**Background**

Makers of microscopes, interferometers and wafer metrology tools need to place a mirror, fibre or sample along one line, to a few nanometres. They need a single-axis piezo flexure nanopositioning stage: a small block on a flat base, with a platform that carries the load. An existing controller drives it and reads its position. We are a small precision machining shop and assemble by hand.

**Goals**

- Controlled travel of at least 200 µm, in steps of 5 nm.
- Carry 8 N, centred and pressing straight down on a level platform.
- First resonance along the travel above 400 Hz without a load.
- Rest position shifts by no more than 3 µm per kelvin.
- A knock along the travel must not bend anything for good.
- Factory cost of at most 900 euros, without the controller.

**Constraints**

- 600 stages a year. There is no budget for moulds or press tools, and one fitter sets each stage.
- At most 60 × 60 × 17 mm with the cable fitting, and 120 g without the cable.
- Base: four M3 cap screws on a 40 mm square.
- Load: four M2.5 screws on 24 × 20 mm. Users will sometimes fit screws that are too long.
- Controller: −20 to 120 V DC and two coaxial sensor lines, through a round cable 3.1 mm over its jacket.
- Room or clean-room air, 15 to 30 °C in use and −10 to 60 °C in transport. No grease, and no rubbing in motion.

## Design

**What the numbers ask for**

Three demands pull against each other: 200 µm of travel, 400 Hz and a 60 mm square. A catalogue piezo stack of 5 × 5 × 30 mm grows about 35 µm over −20 to 120 V, so the travel has to be multiplied. Every multiplication costs stiffness by its square. The load cases are 8 N downward, a knock along the travel, and the stacks' own preload, which is far larger than the 8 N.

**Getting 200 µm out of 35**

| Option | At the brief's limits | Result |
|---|---|---|
| Stack pushes the platform directly | 200 / 35 × 30 = 171 mm long | Does not fit in 60 mm |
| One stack and one lever | About half the stiffness, so about 480 / √2 = 340 Hz | Misses 400 Hz and pushes the platform sideways |
| Two stacks with mirrored levers | Fits a 50 mm square, about 480 Hz estimated | Chosen; the side forces cancel |

The stacks lie along the travel, 14.4 mm either side of the middle, with the guide between them. Each pushes its lever 1.3 mm from the pivot. A thin link takes the motion off 15.35 mm from the pivot, so the ratio is 15.35 / 1.3 = 11.8 and the free motion is 35 × 11.8 = 413 µm. Hinge stretch and the stack's own give take about a quarter. I estimate 300 µm at the platform, a net gain of 8.7, and use 250 µm of it under control.

**Guiding without rubbing**

Four leaves join a central carriage to the frame, each 0.13 mm thick, 8.8 mm long and 10 mm deep. At 0.15 mm from the middle their bending stress is 3Etδ/L² = 3 × 71,700 × 0.13 × 0.15 / 8.8² = 54 MPa.

Straight leaves between rigid walls would have to stretch by 0.6 × 0.15² / 8.8 = 1.5 µm, which pulls each with about 16 N and stiffens the guide toward its ends. So each leaf folds into a leg 0.3 mm thick and about 2.6 mm long, which gives way instead.

Under 8 N each leaf carries 2 N. The thin leg twists easily, so the carriage end takes the whole moment: 2 × 8.8 / (0.13 × 10² / 6) = 8 MPa, with about 1 µm of sag in the leaf itself.

**Keeping the ceramic squeezed**

Piezo ceramic must not see tension. A coil spring of 7 mm outside diameter and 1 mm wire is held at 9 mm from a free 13.3 mm. It gives about 40 N on the lever, 9.2 mm from the pivot. The stack then sees 40 × 9.2 / 1.3 = 283 N, or 11 MPa on 25 mm².

The pivot hinge carries the difference, 283 − 40 = 243 N, in tension. At its waist it is 0.32 mm thick and 10 mm deep, so this alone is about 75 MPa. Bending adds to it, and I estimate a peak of 146 MPa over the stroke. The hinges thicken toward their roots.

A knock away from the cable works against the springs. From the stroke's low end to the far stop it takes about 0.15 × 430 = 65 N, which unloads each stack by up to 65 / 2 × 11.8 = 380 N. That exceeds the 283 N, so the ceramic could see tension.

**Drift with temperature**

If the stack's foot stood on the aluminium frame, 30 mm of aluminium would grow 30 × 23.6 × 10⁻⁶ = 0.7 µm per kelvin. Times 8.7, that is 6 µm at the platform, twice the limit. An Invar frame would cure this, but it is nearly three times as dense and costs far more to buy and cut.

Instead, each stack stands in a small Invar yoke that hangs on frame shoulders near the stack's head. Only 8.3 − 4.4 = 3.9 mm of aluminium is left in the path.

A forked wedge of 4° sits between shoulder and yoke. Pushed 0.1 mm further in, it moves the platform 0.1 × tan 4° × 8.7 = 0.06 mm. Each wedge is ground 0.02 mm over the measured gap, and the fitter then centres the stroke on the finished stage.

**Reading the platform itself**

A strain gauge on the stack would miss errors in levers and hinges. I use a capacitive pair: a 5.1 mm probe on the frame and a 7.6 mm target on the platform, 0.4 mm apart. The capacitance is 8.85 × 10⁻¹² × 20.4 × 10⁻⁶ / 0.0004 = 0.45 pF. Each electrode sits in its own guard plate, and the two plates are identical, so one drawing covers 1,200 pieces a year. That serves the cost aim.

**A plate over the slots**

Wire-cut slots go right through, and the load's 24 × 20 mm pattern is wider than the 14.8 × 12.9 mm carriage. So the platform is a separate plate of 30 × 25 mm, screwed to the carriage from below. Its load threads are blind, so a long screw stops in the plate and cannot reach the flexures.

Two frame lugs stand in notches under the plate. They stop it 0.28 mm either side of the middle, and 0.05 mm down. At the end stop the sensor still has 0.12 mm of gap, and so has the border round the platform if it is bonded centrally.

**Pieces, materials and processes**

| Piece | Material | Process | What it asks of the shape |
|---|---|---|---|
| Body | Aluminium 7075-T6 | Mill, anodise, wire-cut | Round pocket corners, through slots, bare hinges |
| Platform | Aluminium 7075-T6 | Mill, anodise, lap pads | 0.5 mm floor under the load threads |
| Border, bottom cover | Stainless steel 304 | Laser-cut, electropolish | Flat, stock thickness |
| Yoke | Invar | Mill, wire-cut | Both shoulders in one sloped plane |
| Wedge | Stainless steel 304 | Laser-cut, grind | Flat blank, ground to suit the measured gap |
| Guard | Aluminium 7075-T6 | Mill, lap | Back square to the seat |
| Electrodes | Aluminium 7075-T6 | Turn, lap, nickel-plate | Round steps |
| Insulators, cable collet | PEEK | Turn | Round steps; one slit in the collet |
| Cable bushing, spring plugs | Brass C360 | Turn, nickel-plate | Thread relief or lead |
| Springs | Spring steel | Coil, nickel-plate | Closed, ground ends |

The body is more than half of the stage's mass. In steel, 2.8 times denser, it alone would pass 120 g. Cutting leaves, levers and hinges in one piece also spares the fitter from aligning them, which matters at 900 euros.

Stacks, screws, cable, bleed resistors, earth tag and toothed washer are bought.

**Order of assembly**

1. Screw the platform to the carriage first, so that its stops guard the leaves. Fit the earth tag.
2. Bond each stack into its yoke and the electrodes into their guards. Solder the two bleed resistors into the cable's plug. Push the cable through bushing, collet and front wall, and solder the drive and sensor leads outside the body.
3. Lower both yokes into the body, bond the stacks' heads to their seats and push the wedges in snug. Fit target and probe against their shoulders, drawing the cable back, solder the earth lead, then clamp the cable with collet and bushing.
4. Put in the springs and screw their plugs flush.
5. Press the wedges in until the sensor reads the rest position, and lock them with epoxy.
6. Run the full stroke, bond the border and screw on the bottom cover. Calibrate.

**Check against the brief**

Left to themselves, the stacks would stay charged after unplugging, and at up to 120 V the plug's pins could then give a shock. So the cable's plug holds a bleed resistor of 220 kΩ and 0.25 W across each stack's leads. With the stack's 2.6 µF, 120 V falls to 60 V in 0.69 × 0.22 × 2.6 = 0.4 s, and to 12 V in 1.3 s. At 120 V each resistor gives off 120² / 220,000 = 0.065 W, outside the stage. The model ends at the cable's open end, so it shows neither plug nor resistors.

| Target | Verdict |
|---|---|
| 200 µm controlled travel | To be tested; 250 µm planned from an estimated 300 |
| 5 nm steps | To be tested |
| 8 N, centred and level | Leaves meet it by hand calculation: 8 + 54 = 62 MPa, yield about 500; whole stage to be tested |
| 400 Hz unloaded | To be tested; about 480 Hz estimated |
| 3 µm per kelvin | To be tested; 1.8 estimated |
| Knock along the travel | Not shown: leaves reach only about 100 MPa at the stops, but the stacks could see tension. Needs stronger springs, and the hinge stress at the stops worked out, then a test |
| 900 euros | Not costed; served by the one-piece body, catalogue stacks, shared guard and wedge setting; quotes needed before release |
| 600 a year, no moulds or press tools, one fitter | No moulds or press tools: met, as pieces are cut, turned or coiled. The fitter's time per stage is still to be measured |
| 60 × 60 × 17 mm | Met: 50 × 54 × 15 mm with the bushing |
| 120 g | Met: 106 g |
| Base and load screws | Met: 3.2 mm holes on a 40 mm square; M2.5 threads 2.6 mm deep on 24 × 20 mm |
| Controller and cable | Met at the stage: stacks rated −20 to 120 V, two coaxial lines, 3.2 mm bushing bore; the plug at the controller's end is not detailed |
| 15 to 30 °C in use, −10 to 60 °C in transport | To be tested; 38 K × 1.8 = 68 µm of shift, so 150 + 68 stays inside the 280 µm stops |
| Clean-room air | Not shown; outgassing of the epoxy and the yokes' silicone to be checked |
| No grease, no rubbing | No grease: met. No rubbing: to be tested under 8 N, as the smallest gap, above the lugs, is only 0.05 mm |

**Trade-offs and open points**

- Stiffness along the travel is only about 0.15 N/µm. With 8 N on the platform the resonance falls to about 70 Hz, and a stage stood on end would sag about 50 µm.
- Cold raises the hinge stress to an estimated 173 MPa at −20 °C. That is above the 150 MPa I aim for, though about a third of yield. It stays open until the hinges are reshaped or their fatigue life is worked out.
- Nothing stops the platform if it is pulled upward. It needs a catch, unless the buyer can rule out such pulls; I have yet to ask.
- The stage is not sealed.

design.py (build123d, millimetres) builds the pieces and their assembly, and ends with product, the parts list, where each made piece names the folder of its shop programs. Its other words: bodies: what moves as one, the first standing still; joins: how the copies of a body hold; joints: a tree, each at 0 in the pose drawn; stops: copies that meet at the end of a range; springs: their two ends; order: each copy with the way it comes from, and how far; show: about six seconds of the product at work; flexes: a piece that bends as the hinge; carries: the load of its use; yearly: how many are made in a year; spec: the ratings, loads, sizes and flows of such a product; harnesses: wires and cables with their ends, holds and runs, cut to length.

FILE: design.py
from math import radians, tan

from build123d import *


# Frame
SIDE, FRAME_H, HEIGHT, EDGE = 50, 14.5, 15, 0.25
MOUNT_PITCH, MOUNT_D = 40, 3.2  # ISO 273 fine holes for M3
CBORE_D, CBORE_H, MOUTH = 6, 3.2, 0.2  # for ISO 4762 M3 heads
BORDER_W, BORDER_L, BORDER_R = 38.5, 34, 2.5
WINDOW_W, WINDOW_L = 30.6, 25.8
SHEET, SHEET_PLAY = 0.3, 0.1  # the border; play round border and cover
COVER_W, COVER_L, WING_L, COVER_R = 35.8, 48.2, 33, 1.4  # a cross between the four mounting pads
COVER_T, COVER_Z = 0.6, 0.7  # the cover stays above the mounting face
COVER_PITCH, COVER_HOLE, COVER_SINK = (42, 24), 3.7, 4.5  # for ISO 10642 M2
LOW_Z, DECK_Z = 1, 11  # underside and top of the flexures
BAY_X, BAY_Y, BAY_Z, DECK_X = 8.8, -20.5, 8.7, 17.5  # wiring bay; side of the platform's well
CORNER, CLEAR, PLAY = 1.3, 0.3, 0.2  # milled corners; room round what moves, and round what hardly does
LUG_X, LUG_W, LUG_Z, STOP = 8.5, 8, 13.2, 0.28  # overload stops, past the stroke from -20 to 80 C
DROP = 0.05  # pressed down hard, the platform lands on the lugs
CHANNEL_Y, CHANNEL_Z = -19, 2.3  # way of the drive wires
NICHE_Y, NICHE_Z, NICHE_W, NICHE_L = -14.5, 7, 9, 3  # room for their joints on each side of a stack
EARTH_AT, EARTH_ROOM = (6.1, -19.2), 5.4
TAG_D, TAG_W, TAG_L, TAG_T, TAG_EYE = 4.2, 2.2, 7.9, 0.3, 1  # M2 solder tag
WASHER_D, WASHER_T = 4.5, 0.7  # DIN 6798 A 2.2, as tightened

# Platform
STROKE = 0.3  # over -20 to 120 V, 0.25 in closed loop; drawn at mid-stroke, where the flexures are straight
TABLE_W, TABLE_L, TABLE_EDGE = 30, 25, 0.2
LOAD_PITCH, LOAD_THREAD, LOAD_MOUTH = (24, 20), 2.5, 3  # ISO 261 M2.5
LOAD_DEPTH, LOAD_CORE, LOAD_DRILLED = 2.6, 2.05, 3.3  # blind, so that a long screw stops in the platform
PAD_W, PAD_L, PAD_Z, PAD_FIT = 13, 11, 9.2, 0.03  # the pad registers in a pocket of the carriage
RIB_T = 0.9  # the target's shoulder
FIX_PITCH, FIX_D, FIX_CBORE, FIX_Z = (8.8, 6.4), 2.2, 4.2, 4.3  # screws up through the carriage
FIX_THREAD, FIX_DEPTH, FIX_CORE, FIX_DRILLED = 2, 3.6, 1.6, 4.2  # blind M2

# Guide: four leaves from the carriage's necks, each folded into a short leg that takes up its shortening
LEAF_Y, LEAF_T, ROOT_R, SLOT = 7, 0.13, 0.2, 0.5
NECK_X, CARRIAGE_X, LEG_X, LEG_T, SHOULDER_Y = 0.6, 7.4, 9.4, 0.3, 4.4

# Drive: each stack pushes a lever of 15.35 : 1.3, whose link pulls the carriage; the net gain is 8.7
STACK_W, STACK_L, STACK_X, FOOT_Y = 5, 30, 14.4, -21.7
STACK_Z = 5.7  # a little under the hinges' middle, which cancels the platform's pitch
STRIP_T, STRIP_W, STRIP_L = 0.15, 3, 26  # a stack's outer electrodes
SEAT_H, SEAT_RIM, SEAT_NECK, SEAT_R = 1.2, 0.2, 0.56, 0.9
ARM, INPUT_L, INPUT_T, PIVOT_L, PIVOT_T = 1.3, 4.5, 0.43, 3.3, 0.28
HINGE_END, HINGE_R, WAIST_R = 0.48, 0.38, 12  # the hinges thicken toward their roots
LEVER_FRONT, LEVER_BACK, BACK_Y = 8, 15.9, 16.3
LINK_X, LINK_Y, LINK_T = 0.35, 14.2, 0.2

# Each stack stands in an Invar yoke that hangs on two shoulders beside its head, so the frame's growth passes it by
YOKE_W, YOKE_H, STRAP_T, YOKE_BASE = 5.8, 7.3, 1, 2
YOKE_HEAD_W, YOKE_HEAD_L, THROAT_W, THROAT_R = 8.3, 2.5, 6.3, 0.8
# A forked wedge between shoulders and yoke centres the stroke: 0.1 further in moves the platform 0.06
SHIM_T, TAPER_ANGLE = 0.8, 4  # thickness on the stack's axis; the slope locks itself
SHIM_BOTTOM, SHIM_TOP, SHIM_BRIDGE = -4.7, 4, 0.8

# Preload and return: 41 N on each lever squeeze its stack with 10 to 13 MPa over the stroke
SPRING_D, SPRING_WIRE, SPRING_COILS, SPRING_L, SPRING_FREE = 7, 1, 5, 9, 13.3
SPRING_X, SPRING_Y, SPRING_SEAT_D, SPRING_SEAT_L = 6.5, 13, 7.2, 0.8
PLUG_THREAD, PLUG_PITCH, PLUG_TAPPED = 9, 0.75, 4  # ISO 261 M9 x 0.75, in the back wall
SPIGOT_D, SPIGOT_L, KEY_PITCH, KEY_D = 4.8, 1, 5, 1.5  # the spring's spigot; holes for a pin spanner

# Capacitive sensor: the probe on the frame faces a target on the platform that reaches over the probe's guard
GAP, GLUE = 0.4, 0.04
GUARD_W, GUARD_H, GUARD_T, BOSS_W, EAR_H = 15, 8, 3.5, 7.6, 5.5
GUARD_PITCH, GUARD_HOLE = 11, 1.8
GUARD_THREAD, GUARD_DEPTH, GUARD_CORE, GUARD_DRILLED = 1.6, 3.05, 1.25, 3.6  # blind M1.6
CUP_D, CUP_NECK, CUP_FLANGE, CUP_HOLE = 5.5, 4, 1, 1.55
ELECTRODE_D, ELECTRODE_T, STEM_D, STEM_L = 5.1, 1.5, 1.5, 4.3
TARGET_D, TARGET_T, TARGET_Y = 7.6, 0.5, -12

# Cable bushing
CABLE_X, CABLE_Z, CABLE_D, BUSH_BORE = -5.5, 5, 3.1, 3.2
BUSH_OUT, NOSE_D, COLLAR_L, NECK_D, BUSH_FLATS, BUSH_TURN = 4, 4.1, 0.4, 4.8, 4.5, 60
KNURL_D, KNURL_START, KNURL_END = 5.5, 0.9, 2.7
KNURL_TEETH, KNURL_ROWS, KNURL_DEPTH, RING_DEPTH = 36, 4, 0.09, 0.15
BUSH_THREAD, BUSH_PITCH, BUSH_IN, RELIEF_D, RELIEF_L = 5, 0.5, 2.5, 4.3, 0.9  # ISO 261 M5 x 0.5
BUSH_MOUTH = 0.2  # both ends of the bore spare the jacket
GLAND_TAPPED, GLAND_DRILLED, GLAND_HOLE, CONE_D, CONE_ANGLE = 3.1, 3.85, 3.5, 4, 60  # the bushing's hole ends in a cone
COLLET_D, COLLET_BORE, COLLET_L, COLLET_SLIT = 4.2, 2.85, 1.8, 0.6  # as closed on the jacket

# Places that follow from these
UP = (Align.CENTER, Align.CENTER, Align.MIN)
DRIVE_Z, TABLE_Z = (LOW_Z + DECK_Z) / 2, DECK_Z + PLAY
GUARD_Z, ROOF_Z = DRIVE_Z + GUARD_H / 2, STACK_Z + YOKE_H / 2 + PLAY / 2
PROBE_Y, RIB_Y = TARGET_Y - PLAY - TARGET_T - GAP, TARGET_Y + GUARD_T
SEAT_Y, HEAD_Y, THROAT_H = FOOT_Y + STACK_L, SHOULDER_Y + SHIM_T, YOKE_H - 2 * STRAP_T
YOKE_L, YOKE_END = HEAD_Y - FOOT_Y, HEAD_Y + YOKE_HEAD_L
PIVOT_X, NECK_Y = STACK_X + ARM, SEAT_Y + SEAT_H
HINGE_Y = NECK_Y + INPUT_L
ROOM_IN, ROOM_OUT, HEAD_OUT = STACK_X - YOKE_W / 2 - PLAY, STACK_X + YOKE_W / 2 + PLAY, STACK_X + YOKE_HEAD_W / 2 + PLAY
LEAF_IN, LEAF_OUT, LEG_OUT = LEAF_Y - LEAF_T / 2, LEAF_Y + LEAF_T / 2, LEG_X + LEG_T
LINK_IN, LINK_OUT = LINK_X - LINK_T / 2, LINK_X + LINK_T / 2
SPRING_END, PLUG_CORE, GLAND_CORE = SPRING_Y + SPRING_L, PLUG_THREAD - PLUG_PITCH, BUSH_THREAD - BUSH_PITCH
PLUG_L, PLUG_LEAD, BUSH_LEAD = SIDE / 2 - SPRING_END, 2 * PLUG_PITCH / 3, (BUSH_THREAD - RELIEF_D) / 2
TAPER, CONE_TAPER = tan(radians(TAPER_ANGLE)), 2 * tan(radians(CONE_ANGLE / 2))
COLLET_TIP = CONE_D - (BUSH_IN + COLLET_L - GLAND_DRILLED) * CONE_TAPER
COLLET_CONE = (COLLET_D - COLLET_TIP) / CONE_TAPER
RINGS = [KNURL_START + k * (KNURL_END - KNURL_START) / KNURL_ROWS for k in range(1, KNURL_ROWS)]


def rectangle(x0, x1, y0, y1, r):
    """An outline is a list of corners (x, y, radius)."""
    return [(x0, y0, r), (x1, y0, r), (x1, y1, r), (x0, y1, r)]


def centred(w, l, r):
    return rectangle(-w / 2, w / 2, -l / 2, l / 2, r)


def mirrored(corners):
    return [(-x, y, r) for x, y, r in reversed(corners)]


def pair(corners):
    return [corners, mirrored(corners)]


def whole(half):
    return half + mirrored(half)


def cover_outline(play):
    x, y, wing_x, wing_y = (size / 2 + play for size in (COVER_W, COVER_L, COVER_L, WING_L))
    back = [(wing_x, wing_y, COVER_R + play), (x, wing_y, COVER_R - play), (x, y, COVER_R + play)]
    return whole([(u, -v, r) for u, v, r in reversed(back)] + back)


MOUNT_HOLES, LOAD_HOLES, FIX_HOLES, COVER_HOLES = (
    [c[:2] for c in centred(w, l, 0)] for w, l in ((MOUNT_PITCH, MOUNT_PITCH), LOAD_PITCH, FIX_PITCH, COVER_PITCH))
PROBE_HOLES, TARGET_HOLES = ([(-GUARD_PITCH / 2, y), (GUARD_PITCH / 2, y)] for y in (PROBE_Y - GUARD_T / 2, TARGET_Y + GUARD_T / 2))

# Milled pockets and pads
BORDER_RECESS = centred(BORDER_W + 2 * SHEET_PLAY, BORDER_L + 2 * SHEET_PLAY, BORDER_R + SHEET_PLAY)
COVER_RECESS = cover_outline(SHEET_PLAY)
WELL = rectangle(-DECK_X, DECK_X, PROBE_Y, BACK_Y, CORNER)
DECK = whole([WELL[1], *rectangle(DECK_X, LUG_X, -LUG_W / 2, LUG_W / 2, CORNER), WELL[2]])
PAD_SEAT = centred(PAD_W, PAD_L, CORNER)
UNDERSIDE = rectangle(-ROOM_OUT, ROOM_OUT, PROBE_Y, BACK_Y, CORNER)
BAY = rectangle(-BAY_X, BAY_X, BAY_Y, RIB_Y, CORNER)
EARTH_BAY = rectangle(EARTH_AT[0] - EARTH_ROOM / 2, BAY_X, EARTH_AT[1] - EARTH_ROOM / 2, EARTH_AT[1] + EARTH_ROOM / 2, CORNER)
PROBE_SEAT = rectangle(-BAY_X, BAY_X, PROBE_Y - GUARD_T, RIB_Y, CORNER)  # its front wall is the probe's shoulder
STACK_POCKET = rectangle(ROOM_IN, ROOM_OUT, FOOT_Y - YOKE_BASE - PLAY, YOKE_END, CORNER)
NICHE = rectangle(STACK_X - NICHE_W / 2, STACK_X + NICHE_W / 2, NICHE_Y - NICHE_L / 2, NICHE_Y + NICHE_L / 2, CORNER)
CHANNEL = rectangle(-STACK_X, STACK_X, CHANNEL_Y, NICHE_Y + NICHE_L / 2, CORNER)
STOP_NOTCH = rectangle(LUG_X - CLEAR, DECK_X, -LUG_W / 2 - STOP, LUG_W / 2 + STOP, CORNER)
PADS = [centred(PAD_W - PAD_FIT, PAD_L - PAD_FIT, CORNER), rectangle(-GUARD_W / 2, GUARD_W / 2, RIB_Y, RIB_Y + RIB_T, 0)]
TARGET_PAD = rectangle(-GUARD_W / 2, GUARD_W / 2, -TABLE_L / 2, RIB_Y + RIB_T, 0)

# Outlines of yoke and shim, about the middle of the faces where they meet
YOKE_FLANKS = pair(rectangle(YOKE_W / 2, YOKE_HEAD_W / 2 + SLOT, -YOKE_HEAD_L - CORNER, 0, ROOT_R))
YOKE_PLAN = whole([(YOKE_W / 2, -YOKE_L - YOKE_BASE, CORNER), (YOKE_W / 2, SLOT - YOKE_HEAD_L, 0), (YOKE_HEAD_W / 2, -SLOT, 0), (YOKE_HEAD_W / 2, YOKE_HEAD_L, 0)])
YOKE_SLOT = rectangle(-YOKE_L, -SHIM_T, -THROAT_H / 2, THROAT_H / 2, (THROAT_H - STACK_W) / 2)
SHIM_PLAN = whole([(YOKE_HEAD_W / 2, SHIM_BOTTOM, 0), (YOKE_HEAD_W / 2, SHIM_TOP, 0), (THROAT_W / 2, SHIM_TOP, 0), (THROAT_W / 2, SHIM_BOTTOM + SHIM_BRIDGE, ROOT_R)])

# Wire cuts, all under border and platform
FRONT_CUT = whole([
    (BAY_X, PROBE_Y, ROOT_R), (BAY_X, -LEAF_OUT - SLOT, 0), (LEG_OUT + SLOT, -LEAF_OUT - SLOT, SLOT),  # room for the target
    (LEG_OUT + SLOT, -SHOULDER_Y, ROOT_R), (LEG_OUT, -SHOULDER_Y, ROOT_R), (LEG_OUT, -LEAF_OUT, 0),  # front leg and leaf
])
SIDE_CUT = [
    (NECK_X, -LEAF_IN, ROOT_R), (LEG_X, -LEAF_IN, ROOT_R),  # front leaf
    *rectangle(LEG_X, CARRIAGE_X + SLOT, -SHOULDER_Y, SHOULDER_Y, ROOT_R),  # the inner wall, between the legs
    (LEG_X, LEAF_IN, ROOT_R), (NECK_X, LEAF_IN, ROOT_R),  # rear leaf
    (NECK_X, LEAF_IN - SLOT, ROOT_R), (CARRIAGE_X, LEAF_IN - SLOT, CORNER),  # carriage
    (CARRIAGE_X, SLOT - LEAF_IN, CORNER), (NECK_X, SLOT - LEAF_IN, ROOT_R),
]
LEVER_CUT = [
    (LINK_OUT, LEAF_OUT, ROOT_R), (LEG_OUT, LEAF_OUT, 0),  # rear leaf
    *rectangle(LEG_OUT, HEAD_OUT, SHOULDER_Y, YOKE_END + PLAY, ROOT_R)[:3],  # shoulders, and room for the yoke's head
    (ROOM_OUT - CLEAR, YOKE_END + PLAY, 0), (ROOM_OUT - CLEAR, SEAT_Y + 2 * SEAT_RIM, ROOT_R),  # the pivot's bracket
    (PIVOT_X - HINGE_END / 2, NECK_Y + SEAT_RIM, SEAT_R), (PIVOT_X - HINGE_END / 2, HINGE_Y - PIVOT_L, 0),
    (PIVOT_X - PIVOT_T / 2, HINGE_Y - PIVOT_L / 2, WAIST_R), (PIVOT_X - HINGE_END / 2, HINGE_Y, HINGE_R),  # pivot hinge
    (STACK_X + HINGE_END / 2, HINGE_Y, HINGE_R), (STACK_X + INPUT_T / 2, HINGE_Y - INPUT_L / 2, WAIST_R),  # input hinge
    (STACK_X + SEAT_NECK / 2, NECK_Y, SEAT_R), (STACK_X + STACK_W / 2, SEAT_Y + SEAT_RIM, 0),  # stack seat
    (STACK_X + STACK_W / 2, SEAT_Y, 0), (STACK_X - STACK_W / 2, SEAT_Y, 0),
    (STACK_X - STACK_W / 2, SEAT_Y + SEAT_RIM, 0), (STACK_X - SEAT_NECK / 2, NECK_Y, SEAT_R),
    (STACK_X - INPUT_T / 2, HINGE_Y - INPUT_L / 2, WAIST_R), (STACK_X - HINGE_END / 2, HINGE_Y, HINGE_R),  # input hinge
    (STACK_X - HINGE_END / 2 - 2 * HINGE_R, HINGE_Y, HINGE_R), (STACK_X - ARM, NECK_Y + SLOT, SEAT_R),
    (LEG_OUT, LEVER_FRONT, 0), (LINK_OUT + SLOT, LEVER_FRONT, 0),  # lever
    (LINK_OUT + SLOT, LINK_Y, ROOT_R), (LINK_OUT, LINK_Y, ROOT_R),  # output link
]
BACK_CUT = whole([
    (LINK_IN, LEAF_OUT, ROOT_R), (LINK_IN, LINK_Y + SLOT, 0),  # output link
    (LINK_IN + CORNER, LEVER_BACK, 0), (PIVOT_X + HINGE_END / 2, LEVER_BACK, 0),  # lever
    (PIVOT_X + HINGE_END / 2, HINGE_Y, 0), (PIVOT_X + PIVOT_T / 2, HINGE_Y - PIVOT_L / 2, WAIST_R),  # pivot hinge
    *rectangle(PIVOT_X + HINGE_END / 2, PIVOT_X + ARM - HINGE_END / 2, HINGE_Y - PIVOT_L, BACK_Y, HINGE_R)[:3],
])
WIRE_CUTS = [BACK_CUT, *pair(LEVER_CUT), *pair(SIDE_CUT), FRONT_CUT]


def prism(outlines, z0, z1):
    with BuildPart() as solid:
        for corners in outlines:
            with BuildSketch(Plane.XY.offset(z0)) as sketch:
                Polygon(*[(x, y) for x, y, _ in corners], align=None)
                for x, y, r in corners:
                    if r:
                        fillet(sketch.vertices().sort_by_distance((x, y, 0))[0], r)
            extrude(amount=z1 - z0, dir=(0, 0, 1))
    return solid.part


def turned(steps):
    """A round shape about z from its corners (diameter, z)."""
    with BuildPart() as solid:
        with BuildSketch(Plane.XZ):
            Polygon(*[(d / 2, z) for d, z in steps], align=None)
        revolve(axis=Axis.Z)
    return solid.part


def blind_thread(thread, depth, core, drilled):
    with BuildPart() as hole:
        Cylinder(thread / 2, depth, align=UP)
        Cylinder(core / 2, drilled, align=UP)
    return hole.part


BLIND_M2 = blind_thread(FIX_THREAD, FIX_DEPTH, FIX_CORE, FIX_DRILLED)
BLIND_M1_6 = blind_thread(GUARD_THREAD, GUARD_DEPTH, GUARD_CORE, GUARD_DRILLED)
BLIND_M2_5 = blind_thread(LOAD_THREAD, LOAD_DEPTH, LOAD_CORE, LOAD_DRILLED)
GLAND = turned([(0, 0), (BUSH_THREAD, 0), (BUSH_THREAD, GLAND_TAPPED), (GLAND_CORE, GLAND_TAPPED), (GLAND_CORE, GLAND_DRILLED), (CONE_D, GLAND_DRILLED),
                (GLAND_HOLE, GLAND_DRILLED + (CONE_D - GLAND_HOLE) / CONE_TAPER), (GLAND_HOLE, SIDE / 2 + BAY_Y), (0, SIDE / 2 + BAY_Y)])
SPRING_BORE = turned([(0, 0), (SPRING_SEAT_D, 0), (SPRING_SEAT_D, SPRING_SEAT_L), (PLUG_CORE, SPRING_SEAT_L),
                      *[(d, SPRING_L + PLUG_L - depth) for d, depth in ((PLUG_CORE, PLUG_TAPPED), (PLUG_THREAD, PLUG_TAPPED), (PLUG_THREAD, 0), (0, 0))]])
ALONG_Y = Rot(-90, 0, 0)


def make_body():
    """Frame, guide leaves, carriage, levers, links and stack seats in one piece."""
    with BuildPart() as body:
        Box(SIDE, SIDE, FRAME_H, align=UP)
        chamfer(body.edges(), EDGE)
        with Locations((0, 0, FRAME_H)), Locations(MOUNT_HOLES):
            CounterBoreHole(MOUNT_D / 2, CBORE_D / 2, CBORE_H)
            CounterSinkHole(MOUNT_D / 2, CBORE_D / 2 + MOUTH, counter_sink_angle=90)
            with Locations((0, 0, -CBORE_H)):
                CounterSinkHole(MOUNT_D / 2, MOUNT_D / 2 + MOUTH, counter_sink_angle=90)
        # From above: the platform's well, with a stop lug left standing on each side
        for outline, floor in ((BORDER_RECESS, FRAME_H - SHEET), (WELL, LUG_Z), (DECK, DECK_Z), (PAD_SEAT, PAD_Z)):
            add(prism([outline], floor, FRAME_H), mode=Mode.SUBTRACT)
        # From below: room for cover, wiring, stacks and probe
        for outlines, roof in (([COVER_RECESS], COVER_Z), ([UNDERSIDE], LOW_Z), ([CHANNEL], CHANNEL_Z), (pair(NICHE), NICHE_Z),
                               ([BAY, EARTH_BAY], BAY_Z), (pair(STACK_POCKET), ROOF_Z), ([PROBE_SEAT], GUARD_Z)):
            add(prism(outlines, 0, roof), mode=Mode.SUBTRACT)
        add(prism(WIRE_CUTS, 0, FRAME_H), mode=Mode.SUBTRACT)
        with Locations(Rot(180, 0, 0)):
            with Locations(FIX_HOLES):
                CounterBoreHole(FIX_D / 2, FIX_CBORE / 2, FIX_Z)
            with Locations((0, 0, -COVER_Z)), Locations(COVER_HOLES):
                CounterSinkHole(FIX_THREAD / 2, COVER_HOLE / 2, FIX_DEPTH, counter_sink_angle=90)
        with Locations((0, 0, COVER_Z + SLOT)), Locations(COVER_HOLES):
            add(BLIND_M2, mode=Mode.SUBTRACT)
        with Locations((0, 0, GUARD_Z)), Locations(PROBE_HOLES):
            add(BLIND_M1_6, mode=Mode.SUBTRACT)
        with Locations((*EARTH_AT, BAY_Z)):
            add(BLIND_M2, mode=Mode.SUBTRACT)
        with Locations([Pos(x, SPRING_Y, DRIVE_Z) * ALONG_Y for x in (-SPRING_X, SPRING_X)]):
            add(SPRING_BORE, mode=Mode.SUBTRACT)
        with Locations(Pos(CABLE_X, -SIDE / 2, CABLE_Z) * ALONG_Y):
            add(GLAND, mode=Mode.SUBTRACT)
    return body.part


def make_platform():
    with BuildPart() as platform:
        with BuildSketch(Plane.XY.offset(TABLE_Z)):
            Rectangle(TABLE_W, TABLE_L)
        extrude(amount=HEIGHT - TABLE_Z)
        chamfer(platform.edges().group_by(Axis.Z)[-1], TABLE_EDGE)
        add(prism(PADS, PAD_Z, TABLE_Z))
        add(prism([TARGET_PAD], GUARD_Z, TABLE_Z))
        add(prism(pair(STOP_NOTCH), PAD_Z, LUG_Z + DROP), mode=Mode.SUBTRACT)
        with Locations((0, 0, HEIGHT)), Locations(LOAD_HOLES):
            CounterSinkHole(LOAD_THREAD / 2, LOAD_MOUTH / 2, LOAD_DEPTH, counter_sink_angle=90)
            add(BLIND_M2_5, rotation=(180, 0, 0), mode=Mode.SUBTRACT)
        with Locations((0, 0, PAD_Z)), Locations(FIX_HOLES):
            add(BLIND_M2, mode=Mode.SUBTRACT)
        with Locations((0, 0, GUARD_Z)), Locations(TARGET_HOLES):
            add(BLIND_M1_6, mode=Mode.SUBTRACT)
    return platform.part


def make_border():
    with BuildPart() as border:
        with BuildSketch():
            RectangleRounded(BORDER_W, BORDER_L, BORDER_R)
            Rectangle(WINDOW_W, WINDOW_L, mode=Mode.SUBTRACT)
        extrude(amount=SHEET)
    return border.part


def make_bottom_cover():
    with BuildPart() as cover:
        add(prism([cover_outline(0)], 0, COVER_T))
        with Locations((0, 0, COVER_T)), Locations(COVER_HOLES):
            CounterSinkHole(COVER_HOLE / 2, COVER_SINK / 2, counter_sink_angle=90)
    return cover.part


def make_cable_bushing():
    steps = [(BUSH_BORE, -BUSH_IN), (RELIEF_D, -BUSH_IN), (BUSH_THREAD, BUSH_LEAD - BUSH_IN), (BUSH_THREAD, -RELIEF_L),
             (RELIEF_D, -RELIEF_L), (RELIEF_D, 0), (KNURL_D, 0), (KNURL_D, COLLAR_L), (NECK_D, COLLAR_L), (NECK_D, KNURL_START),
             (KNURL_D, KNURL_START), (KNURL_D, KNURL_END), (NOSE_D, BUSH_OUT), (BUSH_BORE, BUSH_OUT)]
    with BuildPart() as bushing:
        with BuildSketch(Plane.XZ):
            Polygon(*[(d / 2, z) for d, z in steps], align=None)
            with Locations([(KNURL_D / 2, z) for z in RINGS]):  # vee rings across the knurl
                RegularPolygon(RING_DEPTH, 3, rotation=180, mode=Mode.SUBTRACT)
        revolve(axis=Axis.Z)
        chamfer(bushing.edges().filter_by(GeomType.CIRCLE).group_by(SortBy.RADIUS)[0], BUSH_MOUTH)
        with BuildSketch(Plane.XY.offset(KNURL_START)), PolarLocations(KNURL_D / 2, KNURL_TEETH):  # straight knurl
            RegularPolygon(KNURL_DEPTH, 4)
        extrude(amount=BUSH_OUT, mode=Mode.SUBTRACT)
        with BuildSketch(Plane.XY.offset(COLLAR_L)), GridLocations(BUSH_FLATS + KNURL_D, 0, 2, 1):  # spanner flats
            Rectangle(KNURL_D, KNURL_D)
        extrude(amount=BUSH_OUT, mode=Mode.SUBTRACT)
    return bushing.part


def make_cable_collet():  # the bushing drives it into the cone, and it bites into the jacket
    with BuildPart() as collet:
        add(turned([(COLLET_BORE, 0), (COLLET_D, 0), (COLLET_D, COLLET_L - COLLET_CONE), (COLLET_TIP, COLLET_L), (COLLET_BORE, COLLET_L)]))
        Box(COLLET_D, COLLET_SLIT, COLLET_L, align=(Align.MIN, Align.CENTER, Align.MIN), mode=Mode.SUBTRACT)
    return collet.part


def make_stack_yoke():  # a base, a strap over and one under the stack, and a head round it
    with BuildPart() as yoke:
        add(prism([YOKE_PLAN], -YOKE_H / 2, YOKE_H / 2))
        add(prism(YOKE_FLANKS, -YOKE_H, YOKE_H), rotation=(TAPER_ANGLE, 0, 0), mode=Mode.SUBTRACT)
        add(Plane.YZ * prism([YOKE_SLOT], -YOKE_W, YOKE_W), mode=Mode.SUBTRACT)
        with BuildSketch(Plane.XZ):
            RectangleRounded(THROAT_W, THROAT_H, THROAT_R)
        extrude(amount=YOKE_HEAD_L, both=True, mode=Mode.SUBTRACT)
    return yoke.part


def make_shim():  # ground 0.02 over the measured gap, pressed in until the sensor reads the rest position, then locked
    with BuildPart() as shim:
        add(prism([SHIM_PLAN], 0, 2 * SHIM_T))
        split(bisect_by=Plane((0, 0, SHIM_T), z_dir=(0, TAPER, 1)), keep=Keep.BOTTOM)
    return shim.part


def make_spring_plug():  # screwed in flush, it loads its spring
    with BuildPart() as plug:
        Cylinder(PLUG_THREAD / 2, PLUG_L, align=UP)
        chamfer(plug.edges().filter_by(GeomType.CIRCLE), PLUG_LEAD)
        Cylinder(SPIGOT_D / 2, 2 * SPIGOT_L)
        chamfer(plug.edges().sort_by(Axis.Z)[0], MOUTH)
        with Locations((0, 0, PLUG_L)), GridLocations(KEY_PITCH, 0, 2, 1):
            Hole(KEY_D / 2, KEY_D)
    return plug.part


def make_preload_spring():  # the envelope of its coils; ends closed and ground
    with BuildPart() as spring:
        Cylinder(SPRING_D / 2, SPRING_L, align=UP)
        Hole(SPRING_D / 2 - SPRING_WIRE)
    return spring.part


def make_sensor_guard():  # its measuring face is y = 0, and its back lies against a shoulder
    with BuildPart() as guard:
        with BuildSketch(Plane.XZ):
            Rectangle(BOSS_W, GUARD_H)
            with Locations((0, (GUARD_H - EAR_H) / 2)):
                Rectangle(GUARD_W, EAR_H)
        extrude(amount=-GUARD_T)
        with Locations(Plane.XZ):
            CounterBoreHole(CUP_NECK / 2, CUP_D / 2, ELECTRODE_T + CUP_FLANGE)
        with Locations((0, GUARD_T / 2, 0)), GridLocations(GUARD_PITCH, 0, 2, 1):
            Hole(GUARD_HOLE / 2)
    return guard.part


def make_insulator():  # its flange lies between the electrode and the guard's shoulder
    with BuildPart() as cup:
        Cylinder(ELECTRODE_D / 2, CUP_FLANGE, align=UP)
        Cylinder((CUP_NECK - GLUE) / 2, GUARD_T - ELECTRODE_T, align=UP)
        Hole(CUP_HOLE / 2)
    return cup.part


def make_electrode():
    with BuildPart() as electrode:
        Cylinder(ELECTRODE_D / 2, ELECTRODE_T, align=UP)
        Cylinder(STEM_D / 2, STEM_L, align=UP)
    return electrode.part


def make_target_electrode():  # the same with a wide plate before it
    with BuildPart() as target:
        add(make_electrode())
        Cylinder(ELECTRODE_D / 2, 2 * PLAY)
        with Locations((0, 0, -PLAY - TARGET_T)):
            Cylinder(TARGET_D / 2, TARGET_T, align=UP)
    return target.part


def make_piezo_stack():  # along y from its foot, with an electrode on each side
    with BuildPart() as stack:
        with Locations((0, STACK_L / 2, 0)):
            Box(STACK_W, STACK_L, STACK_W)
            Box(STACK_W + 2 * STRIP_T, STRIP_L, STRIP_W)
    return stack.part


def make_earth_tag():
    with BuildPart() as tag:
        with BuildSketch():
            Circle(TAG_D / 2)
            SlotCenterPoint((TAG_L / 2, 0), (TAG_L, 0), TAG_W)
            Circle(FIX_D / 2, mode=Mode.SUBTRACT)
            with Locations((TAG_L, 0)):
                Circle(TAG_EYE / 2, mode=Mode.SUBTRACT)
        extrude(amount=TAG_T)
    return tag.part


def make_lock_washer():  # without its teeth
    with BuildPart() as washer:
        Cylinder(WASHER_D / 2, WASHER_T, align=UP)
        Hole(FIX_D / 2)
    return washer.part


def make_cap_screw(d, length, head, key=1.5):  # ISO 4762
    with BuildPart() as screw:
        Cylinder(head / 2, d, align=UP)
        with Locations((0, 0, -length)):
            Cylinder(d / 2, length, align=UP)
        with BuildSketch(Plane.XY.offset(d)):
            RegularPolygon(key / 2, 6, major_radius=False)
        extrude(amount=-d / 2, mode=Mode.SUBTRACT)
    return screw.part


def make_cover_screw(length=4, key=1.3):  # ISO 10642
    with BuildPart() as screw:
        add(turned([(0, 0), (COVER_SINK, 0), (FIX_THREAD, (FIX_THREAD - COVER_SINK) / 2), (FIX_THREAD, -length), (0, -length)]))
        with BuildSketch():
            RegularPolygon(key / 2, 6, major_radius=False)
        extrude(amount=-key / 2, mode=Mode.SUBTRACT)
    return screw.part


if __name__ == "__main__":
    stack, yoke, shim, spring, plug = make_piezo_stack(), make_stack_yoke(), make_shim(), make_preload_spring(), make_spring_plug()
    guard, insulator = make_sensor_guard(), make_insulator()
    platform_screw, earth_screw = make_cap_screw(FIX_THREAD, length=8, head=3.8), make_cap_screw(FIX_THREAD, length=4, head=3.8)
    sensor_screw, cover_screw = make_cap_screw(GUARD_THREAD, length=8, head=3), make_cover_screw()
    from_below = Rot(0, 180, 0)
    probe, target = Pos(0, PROBE_Y, DRIVE_Z) * Rot(0, 0, 180), Pos(0, TARGET_Y, DRIVE_Z)
    assembly = Compound(children=[
        Location() * make_body(),  # Body-1
        Location() * make_platform(),  # Platform-1
        Pos(0, 0, FRAME_H - SHEET) * make_border(),  # Border-1
        Pos(0, 0, COVER_Z) * from_below * make_bottom_cover(),  # Bottom cover-1
        Pos(CABLE_X, -SIDE / 2, CABLE_Z) * Rot(90, 0, BUSH_TURN) * make_cable_bushing(),  # Cable bushing-1
        Pos(CABLE_X, BUSH_IN - SIDE / 2, CABLE_Z) * ALONG_Y * make_cable_collet(),  # Cable collet-1
        *[Pos(x, FOOT_Y, STACK_Z) * stack for x in (-STACK_X, STACK_X)],  # Piezo stack
        *[Pos(x, HEAD_Y, STACK_Z) * yoke for x in (-STACK_X, STACK_X)],  # Stack yoke
        *[Pos(x, SHOULDER_Y, STACK_Z) * ALONG_Y * Rot(0, 0, 180) * shim for x in (-STACK_X, STACK_X)],  # Shim
        *[Pos(x, SPRING_Y, DRIVE_Z) * ALONG_Y * spring for x in (-SPRING_X, SPRING_X)],  # Preload spring
        *[Pos(x, SPRING_END, DRIVE_Z) * ALONG_Y * plug for x in (-SPRING_X, SPRING_X)],  # Spring plug
        *[place * guard for place in (probe, target)],  # Sensor guard
        *[place * Pos(0, ELECTRODE_T, 0) * ALONG_Y * insulator for place in (probe, target)],  # Insulator
        probe * ALONG_Y * make_electrode(),  # Electrode-1
        target * ALONG_Y * make_target_electrode(),  # Target electrode-1
        *[Pos(x, y, GUARD_Z - EAR_H) * from_below * sensor_screw for x, y in PROBE_HOLES + TARGET_HOLES],  # Sensor screw
        *[Pos(x, y, FIX_Z) * from_below * platform_screw for x, y in FIX_HOLES],  # Platform screw
        *[Pos(x, y, COVER_Z - COVER_T) * from_below * cover_screw for x, y in COVER_HOLES],  # Cover screw
        Pos(*EARTH_AT, BAY_Z) * from_below * make_earth_tag(),  # Earth tag-1
        Pos(*EARTH_AT, BAY_Z - TAG_T) * from_below * make_lock_washer(),  # Lock washer-1
        Pos(*EARTH_AT, BAY_Z - TAG_T - WASHER_T) * from_below * earth_screw,  # Earth screw-1
    ])

# Wiring: a pair of cores to each stack, a coaxial line to each electrode, the outer screen to the body
# The cable is pushed through the open collet, soldered outside the body, drawn back as the pieces go in, and clamped last
STRIP_X, STEM_Y, WIRE_Z = STACK_W / 2 + STRIP_T + CLEAR, STEM_L - CLEAR, COVER_Z + 2 * CLEAR
STRIPS = {f"{name} {pole}": (n, side * way, side * (STACK_X + way * STRIP_X))
          for n, name, side in ((1, "left", -1), (2, "right", 1)) for pole, way in (("plus", -1), ("minus", 1))}
harness = {
    "name": "Stage cable", "after": "Cable bushing-1",
    "ends": {
        "controller": {"by": "open", "at": [CABLE_X, -38, CABLE_Z], "out": [0, 1, 0]},
        "jacket": {"by": "strip", "at": [CABLE_X, BAY_Y + 2 * PLAY, CABLE_Z], "along": [0, 1, 0]},
        # The drive wires lean out into the niches, clear of the yokes' straps
        **{name: {"on": f"Piezo stack-{n}", "by": "solder", "at": [x, NICHE_Y, STACK_Z], "out": [lean, 0, -2.5]} for name, (n, lean, x) in STRIPS.items()},
        "probe": {"on": "Electrode-1", "by": "solder", "at": [0, PROBE_Y - STEM_Y, DRIVE_Z - STEM_D / 2], "out": [-1, 0.1, -0.4]},
        "target": {"on": "Target electrode-1", "by": "solder", "at": [-STEM_D / 2, TARGET_Y + STEM_Y, DRIVE_Z], "out": [-1, 0, 0]},
        "earth": {"on": "Earth tag-1", "by": "solder", "at": [EARTH_AT[0] - TAG_L, EARTH_AT[1], BAY_Z - TAG_T - CLEAR], "out": [1, 0, -1]},
    },
    "holds": {
        "collet": {"by": "Cable collet-1", "at": [CABLE_X, BUSH_IN + PLAY / 2 - SIDE / 2, CABLE_Z], "along": [0, 1, 0]},
        "guard": {"by": "glue", "on": "Sensor guard-2", "at": [-BOSS_W / 2, TARGET_Y + STEM_Y, DRIVE_Z], "along": [1, 0, 0]},
    },
    "runs": [
        ["controller", 15.6, "collet", 2.3, "jacket"],
        ["jacket", 12, [-BAY_X, -16, WIRE_Z], "left plus"],
        ["jacket", 24, [-BAY_X, -17.5, WIRE_Z], [-STACK_X, NICHE_Y, WIRE_Z], "left minus"],
        ["jacket", 22, [0, -17.2, WIRE_Z], [BAY_X, NICHE_Y, WIRE_Z], "right plus"],
        ["jacket", 32, [0, -18, WIRE_Z], [BAY_X, -17, WIRE_Z], [STACK_X, NICHE_Y, WIRE_Z], "right minus"],
        ["jacket", 6.7, "probe"],
        ["jacket", 19, [SLOT - BAY_X, PROBE_Y, 3.8], [SLOT - BAY_X, RIB_Y, 4.5], "guard", 2.05, "target"],
        ["jacket", 11, [-1, -19, 3.5], "earth"],
    ],
    "wires": [
        ["DRIVE_L", "jacket.1", "left plus.1", "AWG32 PTFE red", 0.1], ["RETURN_L", "jacket.2", "left minus.1", "AWG32 PTFE black", 0.1],
        ["DRIVE_R", "jacket.3", "right plus.1", "AWG32 PTFE orange", 0.1], ["RETURN_R", "jacket.4", "right minus.1", "AWG32 PTFE grey", 0.1],
        ["EARTH", "jacket.7", "earth.1", "AWG32 PTFE green-yellow"],
    ],
    "cables": [
        # Its two coaxial lines run on unbroken to the electrodes; their own screens end there, and are earthed in the plug
        {"kind": "hybrid screened cable, 2 coax + 4x0.03 + drain", "d": CABLE_D, "from": "controller", "to": "jacket", "amps": 0.2},
        {"kind": "coax", "d": 0.5, "from": "jacket", "to": "probe", "cores": [["PROBE", "5", "1", "white", 0.001]]},
        {"kind": "coax", "d": 0.5, "from": "jacket", "to": "target", "cores": [["TARGET", "6", "1", "blue", 0.001]]},
    ],
}


def copies(name, *numbers):
    return [f"{name}-{n}" for n in numbers]


ALUMINIUM, STAINLESS, ANODISED = "aluminium 7075-T6", "stainless steel 304", "#4f515b anodised"
BELOW, ABOVE = {"from": [0, 0, -1], "travel": 20}, {"from": [0, 0, 1], "travel": 10}
FRONT, BEHIND = {"from": [0, -1, 0], "travel": 10}, {"from": [0, 1, 0], "travel": 15}
ELECTRODES = ((1, "Electrode-1"), (2, "Target electrode-1"))
product = {
    "name": "Single-axis piezo flexure nanopositioning stage",
    "yearly": 600,
    "pieces": {
        "Body": {"folder": "body", "material": ALUMINIUM, "finish": ANODISED, "threads": [
            {"male": False, "d": BUSH_THREAD, "pitch": BUSH_PITCH, "from": [CABLE_X, -SIDE / 2, CABLE_Z], "to": [CABLE_X, GLAND_TAPPED - SIDE / 2, CABLE_Z]},
            *[{"male": False, "d": PLUG_THREAD, "pitch": PLUG_PITCH, "from": [x, SIDE / 2, DRIVE_Z], "to": [x, SIDE / 2 - PLUG_TAPPED, DRIVE_Z]} for x in (-SPRING_X, SPRING_X)]]},
        "Platform": {"folder": "platform", "material": ALUMINIUM, "finish": ANODISED},
        "Border": {"folder": "border", "material": STAINLESS, "finish": "#ededf3 satin stainless steel"},
        "Bottom cover": {"folder": "bottom_cover", "material": STAINLESS, "finish": "stainless steel"},
        "Cable bushing": {"folder": "cable_bushing", "material": "brass C360", "finish": "nickel",
                          "threads": [{"male": True, "d": BUSH_THREAD, "pitch": BUSH_PITCH, "from": [0, 0, -RELIEF_L], "to": [0, 0, -BUSH_IN]}]},
        "Cable collet": {"folder": "cable_collet", "material": "PEEK", "finish": "#b9a583 plastic"},
        "Stack yoke": {"folder": "stack_yoke", "material": "nickel alloy Invar", "finish": "nickel"},
        "Spring plug": {"folder": "spring_plug", "material": "brass C360", "finish": "nickel",
                        "threads": [{"male": True, "d": PLUG_THREAD, "pitch": PLUG_PITCH, "from": [0, 0, 0], "to": [0, 0, PLUG_L]}]},
        "Shim": {"folder": "shim", "material": STAINLESS, "finish": "stainless steel"},
        "Preload spring": {"folder": "preload_spring", "material": "spring steel", "finish": "nickel"},
        "Sensor guard": {"folder": "sensor_guard", "material": ALUMINIUM, "finish": "aluminium"},
        "Insulator": {"folder": "insulator", "material": "PEEK", "finish": "#b9a583 plastic"},
        "Electrode": {"folder": "electrode", "material": ALUMINIUM, "finish": "nickel"},
        "Target electrode": {"folder": "target_electrode", "material": ALUMINIUM, "finish": "nickel"},
        "Piezo stack": {"bought": "multilayer piezo stack actuator 5 x 5 x 30, -20 to 120 V, 35 um, 900 N, 2.6 uF",
                        "material": "ceramic PZT", "finish": "#d8a03c ceramic", "grams": 6},
        "Sensor screw": {"bought": "ISO4762 M1.6x8", "finish": "stainless steel"},
        "Platform screw": {"bought": "ISO4762 M2x8", "finish": "stainless steel"},
        "Cover screw": {"bought": "ISO10642 M2x4", "finish": "stainless steel"},
        "Earth screw": {"bought": "ISO4762 M2x4", "finish": "stainless steel"},
        "Lock washer": {"bought": "toothed lock washer DIN 6798 A 2.2", "material": STAINLESS, "finish": "stainless steel", "grams": 0.03},
        "Earth tag": {"bought": "solder tag M2, straight", "material": "brass, tinned", "finish": "tinned", "grams": 0.061},
    },
    "bodies": {
        "frame": ["Body-1"],
        "table": ["Platform-1", *copies("Platform screw", 1, 2, 3, 4), "Sensor guard-2", "Insulator-2", "Target electrode-1", *copies("Sensor screw", 3, 4)],
    },
    "joins": [
        ["Border-1", "Body-1", "glue"],  # silver epoxy on a bare seat, which earths it
        # A stack is bonded on both whole end faces; its yoke lies on the pocket's roof in soft silicone, which lets the frame grow
        *[[f"Piezo stack-{n}", f"Stack yoke-{n}", "glue"] for n in (1, 2)],
        *[[copy, "Body-1", "glue"] for name in ("Piezo stack", "Stack yoke", "Shim") for copy in copies(name, 1, 2)],
        *[[copy, f"Insulator-{n}", "glue"] for n, electrode in ELECTRODES for copy in (f"Sensor guard-{n}", electrode)],
        # This glue is threadlocker, which can be undone; the threads carry the load
        *[[copy, "Body-1", "glue"] for copy in ("Cable bushing-1", *copies("Spring plug", 1, 2), *copies("Sensor screw", 1, 2))],
        *[[copy, "Platform-1", "glue"] for copy in (*copies("Platform screw", 1, 2, 3, 4), *copies("Sensor screw", 3, 4))],
    ],
    # The stacks drive and hold this joint through seat, input hinge, lever, link and carriage: 0.15 N/um, 480 Hz.
    # Nothing slides, as the body's own hinges and leaves bend; the range is from stop to stop, past the driven stroke
    "joints": [{"name": "travel", "type": "slide", "on": "frame", "moves": "table", "flexes": "Body-1",
                "at": [(NECK_X + LEG_X) / 2, -LEAF_Y, DRIVE_Z], "axis": [0, 1, 0], "range": [-STOP, STOP]}],
    "stops": [{"joint": "travel", "at": at, "between": ["Platform-1", "Body-1"]} for at in (-STOP, STOP)],
    # Each spring stands between its plug's spigot and a cup in a lever, which moves its end by 0.2
    "springs": [{"copy": f"Preload spring-{n}", "from": ["frame", [x, SPRING_END, DRIVE_Z]], "to": ["frame", [x, SPRING_Y, DRIVE_Z]]}
                for n, x in ((1, -SPRING_X), (2, SPRING_X))],
    "harnesses": [harness],
    "order": [
        {"put": ["Body-1"]},
        {"put": ["Platform-1"], **ABOVE},  # first, so that its stops guard the leaves
        {"put": copies("Platform screw", 1, 2, 3, 4), **BELOW},
        {"put": ["Earth tag-1"], **BELOW},
        {"put": ["Lock washer-1"], **BELOW},
        {"put": ["Earth screw-1"], **BELOW},
        *[step for n in (1, 2) for step in (
            {"group": f"drive {n}", "steps": [{"put": [f"Stack yoke-{n}"]}, {"put": [f"Piezo stack-{n}"], "from": [0, 1, 0], "travel": 35}]},
            {"put": [f"@drive {n}"], **BELOW},
        )],
        {"put": copies("Shim", 1, 2), **BELOW},  # snug for now, and set once springs and sensor work
        *[{"group": name, "steps": [
            {"put": [f"Sensor guard-{n}"]},
            {"put": [f"Insulator-{n}"], "from": [0, way, 0], "travel": 8},
            {"put": [electrode], "from": [0, way, 0], "travel": 8},
        ]} for (n, electrode), name, way in zip(ELECTRODES, ("probe", "target"), (1, -1))],
        {"put": ["@target"], **BELOW},
        {"put": copies("Sensor screw", 3, 4), **BELOW},
        {"put": ["@probe"], **BELOW},
        {"put": copies("Sensor screw", 1, 2), **BELOW},
        {"put": ["Cable collet-1"], **FRONT},
        {"put": ["Cable bushing-1"], **FRONT},
        {"put": copies("Preload spring", 1, 2), **BEHIND},
        {"put": copies("Spring plug", 1, 2), **BEHIND},
        {"put": ["Border-1"], **ABOVE},
        {"put": ["Bottom cover-1"], **BELOW},
        {"put": copies("Cover screw", 1, 2, 3, 4), **BELOW},
    ],
    "show": [{"move": {"travel": way * STROKE / 2}, "seconds": 0.9} for way in (1, -1, 1, -1, 1, -1, 0)],
    "carries": [{"on": ["Platform-1"], "newtons": 10}],
    "spec": {
        "size": [SIDE, SIDE + BUSH_OUT, HEIGHT], "grams": 106,
        "volts": 120, "watts": 0.2,  # -20 to 120 V DC from the controller, which has the fuse and current limit; heat at 10 Hz
        "range_c": [-20, 80],  # the stroke shifts 1.8 um/K and stays between the stops; the controller's zero follows it beyond 22 +-15 C
        "mates": [["Body-1", f"holes {MOUNT_PITCH}", [0, 0, 0], [0, 0, -1]], ["Platform-1", f"M{LOAD_THREAD}", [*LOAD_HOLES[0], HEIGHT], [0, 0, 1]]],
        "loads": [{"on": "Platform-1", "newtons": 10, "way": [0, 0, -1], "at": [0, 0, HEIGHT]}],
    },
}
